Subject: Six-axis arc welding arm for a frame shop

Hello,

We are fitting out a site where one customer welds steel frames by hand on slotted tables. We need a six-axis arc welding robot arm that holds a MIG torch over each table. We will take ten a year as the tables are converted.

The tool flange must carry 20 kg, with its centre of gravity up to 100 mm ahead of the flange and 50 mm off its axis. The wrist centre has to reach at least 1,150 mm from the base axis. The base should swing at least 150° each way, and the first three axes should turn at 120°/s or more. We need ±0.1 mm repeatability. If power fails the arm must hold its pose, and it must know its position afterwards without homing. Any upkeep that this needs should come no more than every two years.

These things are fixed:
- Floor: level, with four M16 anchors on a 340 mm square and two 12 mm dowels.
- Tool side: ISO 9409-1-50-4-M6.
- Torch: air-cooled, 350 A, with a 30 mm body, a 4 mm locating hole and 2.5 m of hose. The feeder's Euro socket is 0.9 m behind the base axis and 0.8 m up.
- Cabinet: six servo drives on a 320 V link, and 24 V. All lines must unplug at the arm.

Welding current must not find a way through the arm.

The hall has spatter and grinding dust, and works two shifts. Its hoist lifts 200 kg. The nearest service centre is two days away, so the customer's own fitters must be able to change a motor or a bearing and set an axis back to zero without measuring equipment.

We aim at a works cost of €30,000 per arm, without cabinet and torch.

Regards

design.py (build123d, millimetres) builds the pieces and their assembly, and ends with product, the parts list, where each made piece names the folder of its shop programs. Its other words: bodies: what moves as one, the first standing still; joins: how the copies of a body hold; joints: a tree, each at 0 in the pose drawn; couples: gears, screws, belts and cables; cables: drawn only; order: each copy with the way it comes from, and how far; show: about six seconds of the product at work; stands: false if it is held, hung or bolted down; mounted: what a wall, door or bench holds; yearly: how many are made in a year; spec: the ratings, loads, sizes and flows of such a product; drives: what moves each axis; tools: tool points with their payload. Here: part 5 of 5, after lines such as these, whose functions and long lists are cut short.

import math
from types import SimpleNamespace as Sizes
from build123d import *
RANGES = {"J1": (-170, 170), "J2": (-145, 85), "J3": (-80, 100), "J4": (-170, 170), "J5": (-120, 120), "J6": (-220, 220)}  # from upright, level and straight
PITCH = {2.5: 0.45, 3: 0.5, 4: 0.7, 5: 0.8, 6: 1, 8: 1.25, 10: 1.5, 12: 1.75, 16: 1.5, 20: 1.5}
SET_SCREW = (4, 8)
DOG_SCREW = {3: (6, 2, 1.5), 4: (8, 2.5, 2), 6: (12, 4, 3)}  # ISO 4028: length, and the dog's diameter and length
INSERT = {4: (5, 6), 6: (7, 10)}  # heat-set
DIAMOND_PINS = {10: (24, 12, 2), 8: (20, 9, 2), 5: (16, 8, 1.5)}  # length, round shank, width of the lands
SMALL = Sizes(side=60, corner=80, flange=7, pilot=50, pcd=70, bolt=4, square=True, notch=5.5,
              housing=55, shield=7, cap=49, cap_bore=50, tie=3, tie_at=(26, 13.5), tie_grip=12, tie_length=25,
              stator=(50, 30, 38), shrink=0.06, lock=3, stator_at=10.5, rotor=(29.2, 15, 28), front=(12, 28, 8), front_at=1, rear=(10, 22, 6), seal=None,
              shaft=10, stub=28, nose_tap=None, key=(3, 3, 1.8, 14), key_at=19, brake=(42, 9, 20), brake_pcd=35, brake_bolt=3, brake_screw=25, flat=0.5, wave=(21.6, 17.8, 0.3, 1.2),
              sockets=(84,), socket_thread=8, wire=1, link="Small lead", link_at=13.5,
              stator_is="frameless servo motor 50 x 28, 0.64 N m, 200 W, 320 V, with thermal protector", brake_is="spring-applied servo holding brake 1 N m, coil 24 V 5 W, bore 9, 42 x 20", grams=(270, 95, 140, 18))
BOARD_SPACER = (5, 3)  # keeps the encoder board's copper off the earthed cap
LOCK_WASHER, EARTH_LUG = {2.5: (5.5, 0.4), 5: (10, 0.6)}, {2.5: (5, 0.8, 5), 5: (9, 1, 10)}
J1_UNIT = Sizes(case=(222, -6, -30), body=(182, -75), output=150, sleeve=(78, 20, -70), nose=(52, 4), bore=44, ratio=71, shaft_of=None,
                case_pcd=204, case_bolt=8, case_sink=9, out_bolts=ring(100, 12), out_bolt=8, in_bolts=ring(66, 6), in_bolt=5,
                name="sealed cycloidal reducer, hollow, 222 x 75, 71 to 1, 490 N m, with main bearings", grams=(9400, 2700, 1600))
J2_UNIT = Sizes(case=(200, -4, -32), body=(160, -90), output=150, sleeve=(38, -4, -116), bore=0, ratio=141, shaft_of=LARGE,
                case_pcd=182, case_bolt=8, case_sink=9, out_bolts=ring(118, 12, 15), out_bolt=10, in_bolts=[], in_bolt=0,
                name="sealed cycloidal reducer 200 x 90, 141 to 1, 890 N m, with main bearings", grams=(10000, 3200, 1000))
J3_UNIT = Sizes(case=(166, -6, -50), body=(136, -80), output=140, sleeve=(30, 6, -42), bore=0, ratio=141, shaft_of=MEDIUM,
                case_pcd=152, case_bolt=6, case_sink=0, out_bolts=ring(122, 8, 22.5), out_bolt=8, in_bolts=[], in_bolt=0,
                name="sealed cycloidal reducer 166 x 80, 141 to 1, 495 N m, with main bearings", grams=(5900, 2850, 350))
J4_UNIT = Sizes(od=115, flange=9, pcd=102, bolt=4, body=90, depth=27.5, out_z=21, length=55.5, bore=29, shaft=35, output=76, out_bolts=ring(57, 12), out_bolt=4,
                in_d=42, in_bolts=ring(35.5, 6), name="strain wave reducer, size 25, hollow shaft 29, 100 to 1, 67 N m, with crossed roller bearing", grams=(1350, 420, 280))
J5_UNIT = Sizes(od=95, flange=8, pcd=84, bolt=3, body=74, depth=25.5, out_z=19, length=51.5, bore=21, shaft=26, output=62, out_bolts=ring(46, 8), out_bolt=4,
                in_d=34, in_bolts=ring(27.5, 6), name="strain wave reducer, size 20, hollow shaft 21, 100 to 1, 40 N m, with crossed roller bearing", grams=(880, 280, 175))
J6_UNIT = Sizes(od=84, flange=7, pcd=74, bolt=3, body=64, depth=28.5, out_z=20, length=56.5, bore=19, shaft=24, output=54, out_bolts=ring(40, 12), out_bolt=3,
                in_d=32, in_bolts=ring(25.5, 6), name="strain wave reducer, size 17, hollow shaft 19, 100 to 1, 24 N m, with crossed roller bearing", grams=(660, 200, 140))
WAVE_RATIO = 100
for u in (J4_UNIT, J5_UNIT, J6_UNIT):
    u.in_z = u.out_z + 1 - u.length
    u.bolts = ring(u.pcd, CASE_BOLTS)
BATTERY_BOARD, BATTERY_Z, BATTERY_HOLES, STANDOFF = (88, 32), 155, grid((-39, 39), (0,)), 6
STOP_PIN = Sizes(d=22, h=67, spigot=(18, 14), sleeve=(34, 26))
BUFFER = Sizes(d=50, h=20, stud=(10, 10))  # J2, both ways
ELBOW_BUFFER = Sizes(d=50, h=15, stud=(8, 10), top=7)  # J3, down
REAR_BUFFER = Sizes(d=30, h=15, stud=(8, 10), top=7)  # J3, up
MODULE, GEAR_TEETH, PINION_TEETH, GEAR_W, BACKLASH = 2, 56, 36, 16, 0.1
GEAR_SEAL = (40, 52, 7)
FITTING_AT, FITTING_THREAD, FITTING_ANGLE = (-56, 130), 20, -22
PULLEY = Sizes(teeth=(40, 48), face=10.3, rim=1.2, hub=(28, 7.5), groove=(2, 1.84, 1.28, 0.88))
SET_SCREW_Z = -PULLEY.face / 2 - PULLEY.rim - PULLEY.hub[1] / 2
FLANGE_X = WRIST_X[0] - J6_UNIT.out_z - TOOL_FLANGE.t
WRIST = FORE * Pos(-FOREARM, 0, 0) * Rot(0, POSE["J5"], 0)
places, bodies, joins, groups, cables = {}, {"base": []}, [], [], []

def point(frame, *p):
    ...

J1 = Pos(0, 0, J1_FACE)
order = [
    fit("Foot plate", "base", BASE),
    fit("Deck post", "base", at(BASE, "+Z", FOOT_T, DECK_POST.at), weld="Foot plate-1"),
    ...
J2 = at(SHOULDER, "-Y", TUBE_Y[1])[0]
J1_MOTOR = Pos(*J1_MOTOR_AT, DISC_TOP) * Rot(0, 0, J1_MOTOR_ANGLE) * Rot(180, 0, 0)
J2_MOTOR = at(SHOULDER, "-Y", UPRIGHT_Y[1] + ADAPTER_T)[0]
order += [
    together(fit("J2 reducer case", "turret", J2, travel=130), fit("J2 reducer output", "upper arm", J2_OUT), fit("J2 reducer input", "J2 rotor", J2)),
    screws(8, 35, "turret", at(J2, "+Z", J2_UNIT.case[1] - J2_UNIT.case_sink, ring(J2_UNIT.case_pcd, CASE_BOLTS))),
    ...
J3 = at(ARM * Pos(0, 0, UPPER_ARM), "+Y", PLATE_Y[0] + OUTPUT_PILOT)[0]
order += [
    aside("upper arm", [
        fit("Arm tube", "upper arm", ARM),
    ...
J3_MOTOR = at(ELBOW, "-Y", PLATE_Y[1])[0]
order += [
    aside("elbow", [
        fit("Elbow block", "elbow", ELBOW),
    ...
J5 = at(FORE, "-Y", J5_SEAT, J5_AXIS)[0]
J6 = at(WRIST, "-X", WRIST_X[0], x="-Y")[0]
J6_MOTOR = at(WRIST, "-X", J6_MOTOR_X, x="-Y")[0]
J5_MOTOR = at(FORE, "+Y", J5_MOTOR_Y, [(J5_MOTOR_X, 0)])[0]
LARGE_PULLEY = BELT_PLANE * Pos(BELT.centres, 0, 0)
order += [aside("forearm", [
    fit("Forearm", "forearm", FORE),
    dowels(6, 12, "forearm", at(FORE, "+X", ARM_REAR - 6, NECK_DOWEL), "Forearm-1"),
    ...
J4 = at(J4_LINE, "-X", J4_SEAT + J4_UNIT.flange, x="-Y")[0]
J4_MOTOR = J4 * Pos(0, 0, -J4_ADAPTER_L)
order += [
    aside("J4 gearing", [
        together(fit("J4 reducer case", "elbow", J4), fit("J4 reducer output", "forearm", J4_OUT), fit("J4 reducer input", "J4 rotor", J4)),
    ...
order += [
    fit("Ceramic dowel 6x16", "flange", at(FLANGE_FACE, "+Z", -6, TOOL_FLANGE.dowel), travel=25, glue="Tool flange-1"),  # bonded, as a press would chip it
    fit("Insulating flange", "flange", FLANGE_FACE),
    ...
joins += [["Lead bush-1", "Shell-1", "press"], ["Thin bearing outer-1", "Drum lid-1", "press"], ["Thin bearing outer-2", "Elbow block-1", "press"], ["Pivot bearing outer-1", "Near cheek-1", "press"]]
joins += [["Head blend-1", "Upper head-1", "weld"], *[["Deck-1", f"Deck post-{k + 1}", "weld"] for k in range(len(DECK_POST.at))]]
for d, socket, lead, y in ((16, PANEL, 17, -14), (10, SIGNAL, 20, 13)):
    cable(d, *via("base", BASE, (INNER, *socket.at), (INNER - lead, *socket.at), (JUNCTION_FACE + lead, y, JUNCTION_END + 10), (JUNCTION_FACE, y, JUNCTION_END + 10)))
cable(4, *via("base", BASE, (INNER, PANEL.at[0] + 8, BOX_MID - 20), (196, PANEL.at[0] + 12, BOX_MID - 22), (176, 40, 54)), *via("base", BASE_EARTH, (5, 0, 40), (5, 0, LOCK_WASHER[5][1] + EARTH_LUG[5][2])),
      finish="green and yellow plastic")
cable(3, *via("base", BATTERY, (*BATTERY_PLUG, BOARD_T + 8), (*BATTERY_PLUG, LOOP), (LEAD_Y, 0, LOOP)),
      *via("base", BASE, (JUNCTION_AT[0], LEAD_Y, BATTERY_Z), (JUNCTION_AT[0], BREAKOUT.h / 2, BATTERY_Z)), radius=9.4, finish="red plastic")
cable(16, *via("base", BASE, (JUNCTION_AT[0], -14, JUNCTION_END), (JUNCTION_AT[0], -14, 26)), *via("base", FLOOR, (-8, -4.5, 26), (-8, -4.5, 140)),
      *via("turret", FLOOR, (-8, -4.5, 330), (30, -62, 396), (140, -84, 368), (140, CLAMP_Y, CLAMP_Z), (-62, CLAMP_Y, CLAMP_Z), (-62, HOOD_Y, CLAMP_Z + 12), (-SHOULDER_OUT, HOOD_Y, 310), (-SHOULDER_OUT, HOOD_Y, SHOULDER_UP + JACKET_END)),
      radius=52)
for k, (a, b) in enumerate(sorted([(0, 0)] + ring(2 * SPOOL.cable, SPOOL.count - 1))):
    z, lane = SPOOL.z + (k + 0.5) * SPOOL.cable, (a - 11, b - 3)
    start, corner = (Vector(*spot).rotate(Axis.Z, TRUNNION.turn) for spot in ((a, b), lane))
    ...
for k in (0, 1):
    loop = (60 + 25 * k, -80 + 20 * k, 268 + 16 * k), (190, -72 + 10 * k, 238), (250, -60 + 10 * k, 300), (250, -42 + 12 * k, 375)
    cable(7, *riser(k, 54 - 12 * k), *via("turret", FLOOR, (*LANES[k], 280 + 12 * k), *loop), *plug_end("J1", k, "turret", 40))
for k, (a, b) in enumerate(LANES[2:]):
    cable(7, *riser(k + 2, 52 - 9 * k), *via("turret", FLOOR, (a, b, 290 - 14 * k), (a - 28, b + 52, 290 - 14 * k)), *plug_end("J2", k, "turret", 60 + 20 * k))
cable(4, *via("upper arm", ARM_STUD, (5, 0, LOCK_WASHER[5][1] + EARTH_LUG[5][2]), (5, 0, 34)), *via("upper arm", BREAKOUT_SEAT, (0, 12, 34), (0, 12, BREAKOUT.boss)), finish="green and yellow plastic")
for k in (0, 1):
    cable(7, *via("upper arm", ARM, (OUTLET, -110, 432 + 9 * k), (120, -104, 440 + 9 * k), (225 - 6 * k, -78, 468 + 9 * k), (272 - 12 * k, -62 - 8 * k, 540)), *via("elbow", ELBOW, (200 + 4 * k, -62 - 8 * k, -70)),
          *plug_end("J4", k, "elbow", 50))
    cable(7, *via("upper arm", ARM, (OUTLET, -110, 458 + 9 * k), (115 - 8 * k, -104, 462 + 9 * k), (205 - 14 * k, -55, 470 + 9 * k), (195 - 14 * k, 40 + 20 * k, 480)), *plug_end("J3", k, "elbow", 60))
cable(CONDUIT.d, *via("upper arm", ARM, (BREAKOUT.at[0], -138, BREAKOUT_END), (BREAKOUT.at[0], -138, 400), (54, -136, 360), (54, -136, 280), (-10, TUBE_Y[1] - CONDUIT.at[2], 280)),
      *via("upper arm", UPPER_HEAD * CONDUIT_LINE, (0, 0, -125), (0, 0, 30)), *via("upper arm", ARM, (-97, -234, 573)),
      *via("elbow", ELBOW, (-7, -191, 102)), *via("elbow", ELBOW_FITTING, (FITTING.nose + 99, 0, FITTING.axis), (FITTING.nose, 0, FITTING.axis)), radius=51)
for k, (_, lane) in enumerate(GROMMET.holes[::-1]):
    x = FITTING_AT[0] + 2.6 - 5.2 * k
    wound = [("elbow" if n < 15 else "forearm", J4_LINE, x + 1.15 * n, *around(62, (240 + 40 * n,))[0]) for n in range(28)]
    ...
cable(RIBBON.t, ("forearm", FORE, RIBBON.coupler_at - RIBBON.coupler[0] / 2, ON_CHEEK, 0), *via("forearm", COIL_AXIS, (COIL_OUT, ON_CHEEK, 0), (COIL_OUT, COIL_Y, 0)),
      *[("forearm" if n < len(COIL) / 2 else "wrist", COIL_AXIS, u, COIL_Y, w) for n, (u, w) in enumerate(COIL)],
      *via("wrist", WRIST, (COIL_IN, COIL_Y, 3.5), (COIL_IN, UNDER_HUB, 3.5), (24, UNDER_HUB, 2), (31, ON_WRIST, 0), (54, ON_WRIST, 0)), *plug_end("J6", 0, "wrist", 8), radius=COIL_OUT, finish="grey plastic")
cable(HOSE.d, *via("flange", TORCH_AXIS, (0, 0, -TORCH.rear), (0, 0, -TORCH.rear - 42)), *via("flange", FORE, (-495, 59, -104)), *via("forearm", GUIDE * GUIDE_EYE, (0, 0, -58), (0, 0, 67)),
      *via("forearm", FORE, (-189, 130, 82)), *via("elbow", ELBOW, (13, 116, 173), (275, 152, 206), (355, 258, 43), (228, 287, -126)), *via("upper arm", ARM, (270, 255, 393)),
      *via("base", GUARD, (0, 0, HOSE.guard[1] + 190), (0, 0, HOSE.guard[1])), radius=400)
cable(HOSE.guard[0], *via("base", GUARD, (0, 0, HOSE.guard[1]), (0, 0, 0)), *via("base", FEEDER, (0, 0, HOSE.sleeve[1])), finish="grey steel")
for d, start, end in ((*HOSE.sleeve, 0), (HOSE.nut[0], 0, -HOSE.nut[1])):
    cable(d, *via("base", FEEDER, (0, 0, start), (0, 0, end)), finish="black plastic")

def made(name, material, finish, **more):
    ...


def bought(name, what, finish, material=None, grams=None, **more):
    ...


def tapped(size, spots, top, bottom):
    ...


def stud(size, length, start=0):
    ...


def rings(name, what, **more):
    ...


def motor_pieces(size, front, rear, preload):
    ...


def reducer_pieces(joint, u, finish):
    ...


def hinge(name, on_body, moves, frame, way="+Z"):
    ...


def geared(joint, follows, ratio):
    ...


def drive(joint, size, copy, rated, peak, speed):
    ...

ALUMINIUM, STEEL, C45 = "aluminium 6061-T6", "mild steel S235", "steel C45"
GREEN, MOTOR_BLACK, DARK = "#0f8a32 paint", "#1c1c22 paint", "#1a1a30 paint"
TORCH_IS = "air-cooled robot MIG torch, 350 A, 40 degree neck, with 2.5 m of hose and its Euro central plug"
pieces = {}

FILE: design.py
for entry in (
    made("Foot plate", STEEL, "black paint"), made("Shell", STEEL, "black paint"), made("Deck", STEEL, "black paint"), made("Stop block", STEEL, "black paint"),
    made("Stop pin", "structural steel S355", "blackened steel"), made("Striker", C45, "blackened steel"), made("Pinion washer", C45, "bright steel"), made("Rear lug", STEEL, GREEN),
    made("Battery lid", "aluminium 5052-H32", "black paint"), made("Arm cover", STEEL, GREEN), made("Elbow cover", "aluminium 5052-H32", GREEN), made("Hose guide", "PA12", "black plastic"),
    made("Connector box", ALUMINIUM, "black paint"), made("Battery board", "FR4", "green"), made("Encoder board", "FR4", "green"),
    made("Turret hub", ALUMINIUM, "aluminium"), made("Centre gear", "alloy steel 42CrMo4", "bright steel"), made("Pinion", "alloy steel 42CrMo4", "bright steel"),
    made("Turret disc", ALUMINIUM, GREEN), made("Cable pipe", ALUMINIUM, "aluminium"), made("Upright", ALUMINIUM, GREEN), made("Shoulder adapter", ALUMINIUM, "aluminium"),
    made("Cheek beam", ALUMINIUM, GREEN), made("Cheek post", ALUMINIUM, GREEN), made("Shoulder cheek", ALUMINIUM, GREEN), made("Cheek ring", ALUMINIUM, GREEN), made("Cable hood", "PA12", "black plastic"),
    made("Arm tube", STEEL, GREEN), made("Lower head", STEEL, GREEN), made("Upper head", STEEL, GREEN), made("Head blend", STEEL, GREEN), made("Trunnion", C45, "blackened steel"), made("Stop lug", STEEL, GREEN),
    made("Elbow plate", ALUMINIUM, GREEN), made("Elbow block", ALUMINIUM, GREEN), made("Neck ring", ALUMINIUM, GREEN), made("J4 adapter", ALUMINIUM, "aluminium"),
    made("Output hub", C45, "bright steel"), made("End washer", C45, "bright steel"), made("J4 coupling", C45, "bright steel"), made("J6 coupling", C45, "bright steel"),
    made("Neck shaft", "aluminium 7075-T6", GREEN), made("Forearm", ALUMINIUM, GREEN), made("Near cheek", ALUMINIUM, GREEN), made("Side cover", "aluminium 5052-H32", GREEN),
    made("Pivot cap", ALUMINIUM, GREEN), made("Belt cover", ALUMINIUM, GREEN), made("Motor slide", ALUMINIUM, "aluminium"),
    made("Wrist body", ALUMINIUM, DARK), made("Wrist disc", C45, "bright steel"), made("Wrist cover", "PA12", "#1a1a30 plastic"), made("Tool flange", C45, "blackened steel"),
    made("Torch foot", "aluminium 7075-T6", DARK), made("Torch bracket", ALUMINIUM, DARK), made("Saddle", ALUMINIUM, DARK), made("Magnet holder", ALUMINIUM, "aluminium"),
    motor_pieces("Large", 6205, 6204, 90), motor_pieces("Medium", 6004, 6002, 50), motor_pieces("Small", 6001, 6900, 30),
    made("Deck post", STEEL, "black paint"), made("Strike cap", "structural steel S355", "blackened steel"), made("Drum lid", ALUMINIUM, "black paint"),
    made("Spool hub", "PA12", "black plastic"), made("Spool drum", "PA12", "black plastic"), made("Slit liner", "PA12", "#0f8a32 plastic"), made("Conduit clamp", "PA12", "black plastic"),
    made("Coil cup", "PA12", "black plastic"), made("Coil hub", "PA12", "black plastic"), made("Ribbon clamp", ALUMINIUM, "aluminium"), made("Guide cap", "PA12", "black plastic"),
    made("Rim guard", "PA12", "#0f8a32 plastic"), made("Insulating flange", "phenolic laminate", "black plastic"), made("Rear strike cap", "structural steel S355", "blackened steel"),
    reducer_pieces("J1", J1_UNIT, "grey steel"), reducer_pieces("J2", J2_UNIT, "blackened steel"), reducer_pieces("J3", J3_UNIT, "bright steel"),
    reducer_pieces("J4", J4_UNIT, "bright steel"), reducer_pieces("J5", J5_UNIT, "bright steel"), reducer_pieces("J6", J6_UNIT, "blackened steel"),
    rings("Thin bearing", "thin section ball bearing 60 x 78 x 10, radial, 11.4 kN", material="bearing steel", grams=52), rings("Pivot bearing", "BEARING 6804"),
    bought("Neck seal", "rotary shaft seal 60 x 80 x 8, type A, nbr", "black rubber", "rubber NBR"), bought("Neck key", "parallel key DIN 6885 A 8 x 7 x 28", "bright steel", C45),
    bought("Gear seal", "rotary shaft seal {} x {} x {}, type A, nbr".format(*GEAR_SEAL), "black rubber", "rubber NBR"),
    *[bought(f"Lock washer M{size}", f"serrated lock washer DIN 6798 A for M{size}", "zinc steel", "steel") for size in LOCK_WASHER],
    *[bought(f"Earth lug M{size}", f"ring terminal M{size}, earth lug, bent 90 degrees", "tin", "copper") for size in EARTH_LUG],
    bought("Encoder magnet", "MAGNET 6x3", "nickel"),
    bought("Belt", "timing belt round-tooth 3 mm, 9 wide, endless, 510 long, 170 teeth", "black rubber", "rubber", 10, flexible=True),
    bought("Small pulley", "timing pulley HTD 3M, 40 teeth, 9 mm belt, bore 10, keyway, M4 in the hub", "aluminium", "aluminium 6061", 46,
           threads=[{"male": False, "d": 4, "pitch": PITCH[4], "from": [0, PULLEY.hub[0] / 2, SET_SCREW_Z], "to": [0, SMALL.shaft / 2, SET_SCREW_Z]}]),
    bought("Set screw", "ISO4026 M{}x{}".format(*SET_SCREW), "blackened steel"),
    bought("Large pulley", "timing pulley HTD 3M, 48 teeth, 9 mm belt, flange mounting", "aluminium", "aluminium 6061", 36),
    *[bought(name, f"polyurethane buffer {b.d} x {b.h} M{b.stud[0]}, 92 Shore A, bonded between steel plates, {'two studs' if more else 'one stud'}", "black rubber", "steel and polyurethane", grams, threads=stud(*b.stud) + more)
      for name, b, grams, more in (("Buffer", BUFFER, 110, []), ("Rear buffer", REAR_BUFFER, 35, stud(REAR_BUFFER.stud[0], -REAR_BUFFER.top, REAR_BUFFER.h)),
                                   ("Elbow buffer", ELBOW_BUFFER, 95, stud(ELBOW_BUFFER.stud[0], -ELBOW_BUFFER.top, ELBOW_BUFFER.h)))],
    *[bought(f"Dog screw M{size}", f"dog-point set screw ISO 4028 M{size} x {length}", "blackened steel", "steel", threads=stud(size, length - dog, length)) for size, (length, _, dog) in DOG_SCREW.items()],
    *[bought(f"Insert M{size}", f"INSERT M{size}x{length}", "brass") for size, (_, length) in INSERT.items()],
    *[bought(f"{kind} {part}", f"in-line connector, keyed and latched, 5 contacts, {rating}", "white plastic", "PBT-GF30", grams)
      for kind, rating, grams in (("Lead", "600 V 13 A, 30 A peak", 2), ("Small lead", "400 V 5 A", 1)) for part in ("socket", "plug")],
    bought("Ribbon coupler", "connector from round cable to flat ribbon, with cord grip, keyed, 12 contacts, 400 V 5 A", "black plastic", "PBT-GF30", 3),
    bought("Board spacer", "insulating spacer {} x {} for M2.5, self-adhesive".format(*BOARD_SPACER), "white plastic", "PPS-GF40"),
    bought("Insulating bush", "insulating shoulder bush for M6, 8 x 10, collar 11 x 2", "black plastic", "PPS-GF40"),
    bought("Stop sleeve", "polyurethane buffer bush {} x {} x {}, 92 Shore A".format(STOP_PIN.d, *STOP_PIN.sleeve), "black rubber", "polyurethane rubber", 17),
    bought("Harness clamp", "cushioned P-clip DIN 3016 for 16 mm, M6", "zinc steel", "steel", 12),
    bought("Cable grommet", "split cable grommet for a 44 mm hole, grips two cables of 5 mm", "black rubber", "rubber NBR", 22),
    bought("Hood grommet", "rubber cord grip grommet for a 19 mm hole and a 16 mm cable", "black rubber", "rubber NBR", 2),
    bought("Lead bush", "rubber grommet sleeve for a 7 mm hole and a 3 mm lead, 34 long", "black rubber", "rubber NBR", 2),
    bought("Grease plug M10", "screw plug M10 with seal", "zinc steel", "steel", 7, threads=stud(10, 8)), bought("Grease plug M6", "screw plug M6 with seal", "blackened steel", "steel", 3, threads=stud(6, 8)),
    bought("Standoff", "hexagon standoff M3 x 6, male and female", "brass", "brass", 1, threads=stud(3, STANDOFF) + tapped(3, [(0, 0)], STANDOFF, 0.8)),
    bought("Panel socket", "circular panel connector MS3102 40-9, keyed, 500 V, 47 contacts: 1 of 46 A, 22 of 23 A, 24 of 13 A", "nickel", "aluminium", 190),
    bought("Signal socket", "circular panel connector MS3102 20-29, keyed, 17 contacts", "nickel", "aluminium", 40),
    *[bought(f"{kind} {part}", f"M17 angled swivel connector with cord grip, {what}", "nickel", "zinc", 45, **more) for part, more in (("socket", {"threads": stud(16, 7)}), ("plug", {}))
      for kind, what in (("Angle", "power insert and key, 7 contacts, 630 V 30 A peak"), ("Encoder", "signal insert and key, 12 contacts, 60 V 3 A"))],
    *[bought(f"Flat {part}", "flat hybrid motor connector with cord grip, keyed, 12 contacts, 400 V 5 A", "black plastic", "PBT-GF30", 4, **more) for part, more in (("socket", {"threads": stud(8, 4.5)}), ("plug", {}))],
    bought("Conduit elbow", "conduit elbow M20 for 12 mm, with keyed connector insert, 24 contacts, 400 V 5 A", "#14142a plastic", "PA6", 25, threads=stud(FITTING_THREAD, 10)),
    bought("Harness breakout", "harness breakout with flange, plug-in terminals and a cord grip for each cable", "black plastic", "PA6 and copper", 160),
    bought("Torch body", TORCH_IS, "#14142a plastic", "brass and PA6", 260), bought("Torch neck", TORCH_IS, "grey steel", "copper and steel", 230), bought("Torch nozzle", TORCH_IS, "nickel", "copper", 55),
    *[bought(name, f"ISO4762 {name.split()[-1]}", "zinc steel" if "Bright" in name else "blackened steel") for name in places if name.startswith(("Screw", "Bright screw"))],
    *[bought(name, f"ISO7380 {name.split()[-1]}", "blackened steel") for name in places if name.startswith("Button screw")],
    *[bought(name, f"ISO10642 {name.split()[-1]}", "blackened steel") for name in places if name.startswith("Flat screw")],
    *[bought(f"Ceramic dowel {size}", f"insulating dowel pin {size} e7", "white", "zirconia ceramic", grams) for size, grams in (("6x16", 2.7), ("4x10", 0.7))],
    *[bought(name, f"ISO2338 {name.split()[-1]}", "bright steel") for name in places if name.startswith("Dowel")],
    *[bought(f"Diamond pin {d}x{length}", f"diamond locating pin {d} x {length}, straight, hardened and ground, e7", "bright steel", "tool steel") for d, (length, _, _) in DIAMOND_PINS.items()],
):
    pieces |= entry

SEAM = [(-5.6, -0.3, 0.3, -1, -2.5, 5.7), (-11.1, -1.2, 1, -1.7, -4.9, 11), (-16.5, -2.6, 2.3, -2.1, -7.2, 16), (-21.5, -4.5, 4.1, -2.2, -9.4, 20.6), (-26.2, -6.8, 6.4, -2, -11.6, 24.8)]
CLEAR_OF_SEAM, OVERHEAD = (-28, -2, 14, 1, -24, 19), (40, -20, 95, 30, 60, -45)

product = {
    "name": "Six-axis arc welding robot, 20 kg",
    "yearly": 10,
    "pieces": pieces,
    "bodies": bodies,
    "joins": joins,
    "joints": [
        hinge("J1", "base", "turret", J1), hinge("J2", "turret", "upper arm", J2, "-Z"), hinge("J3", "upper arm", "elbow", J3),
        hinge("J4", "elbow", "forearm", J4, "-Z"), hinge("J5", "forearm", "wrist", J5, "-Z"), hinge("J6", "wrist", "flange", J6, "-Z"),
        hinge("J1 input", "turret", "J1 input", J1), hinge("J1 rotor", "turret", "J1 rotor", J1_MOTOR, "-Z"), hinge("J2 rotor", "turret", "J2 rotor", J2_MOTOR, "-Z"),
        hinge("J3 rotor", "elbow", "J3 rotor", J3_MOTOR, "-Z"), hinge("J4 rotor", "elbow", "J4 rotor", J4_MOTOR, "-Z"),
        hinge("J5 input", "forearm", "J5 input", LARGE_PULLEY), hinge("J5 rotor", "forearm", "J5 rotor", J5_MOTOR), hinge("J6 rotor", "wrist", "J6 rotor", J6_MOTOR, "-Z"),
    ],
    "couples": [
        geared("J1", "J1 input", -J1_UNIT.ratio),
        {"follows": "J1 rotor", "drive": "J1 input", "ratio": -GEAR_TEETH / PINION_TEETH, "between": ["Pinion-1", "Centre gear-1"]},
        geared("J2", "J2 rotor", -J2_UNIT.ratio), geared("J3", "J3 rotor", -J3_UNIT.ratio), geared("J4", "J4 rotor", -WAVE_RATIO), geared("J5", "J5 input", -WAVE_RATIO),
        {"follows": "J5 rotor", "drive": "J5 input", "between": ["Small pulley-1", "Large pulley-1"], "belt": "Belt-1"},
        geared("J6", "J6 rotor", -WAVE_RATIO),
    ],
    # Rated: the motor's torque x ratio x efficiency (cycloidal 0.8, strain wave 0.65), or the reducer's rating where that is less.
    "drives": [drive("J1", "Large", 1, 490, 1200, 140), drive("J2", "Large", 2, 720, 1800, 160), drive("J3", "Medium", 1, 270, 800, 170),
               drive("J4", "Medium", 2, 67, 157, 300), drive("J5", "Small", 2, 40, 82, 250), drive("J6", "Small", 1, 24, 54, 360)],
    "tools": [{"on": "Tool flange-1", "at": point(WRIST, FLANGE_X, 0, 0), "payload_kg": 20}],
    "cables": cables,
    "order": groups + order,
    "show": [
        *[{"move": dict(zip(RANGES, pose)), "seconds": 0.5, "steady": True} for pose in SEAM],
        {"move": dict(zip(RANGES, CLEAR_OF_SEAM)), "seconds": 0.5},
        {"move": dict(zip(RANGES, OVERHEAD)), "seconds": 1.6},
        {"move": dict.fromkeys(RANGES, 0), "seconds": 1.6},
    ],
    "stands": False,
    "mounted": ["Foot plate-1"],
    "spec": {"grams": 155000, "mates": [["Tool flange-1", "PCD 50"], ["Foot plate-1", "holes 340"]]},
}
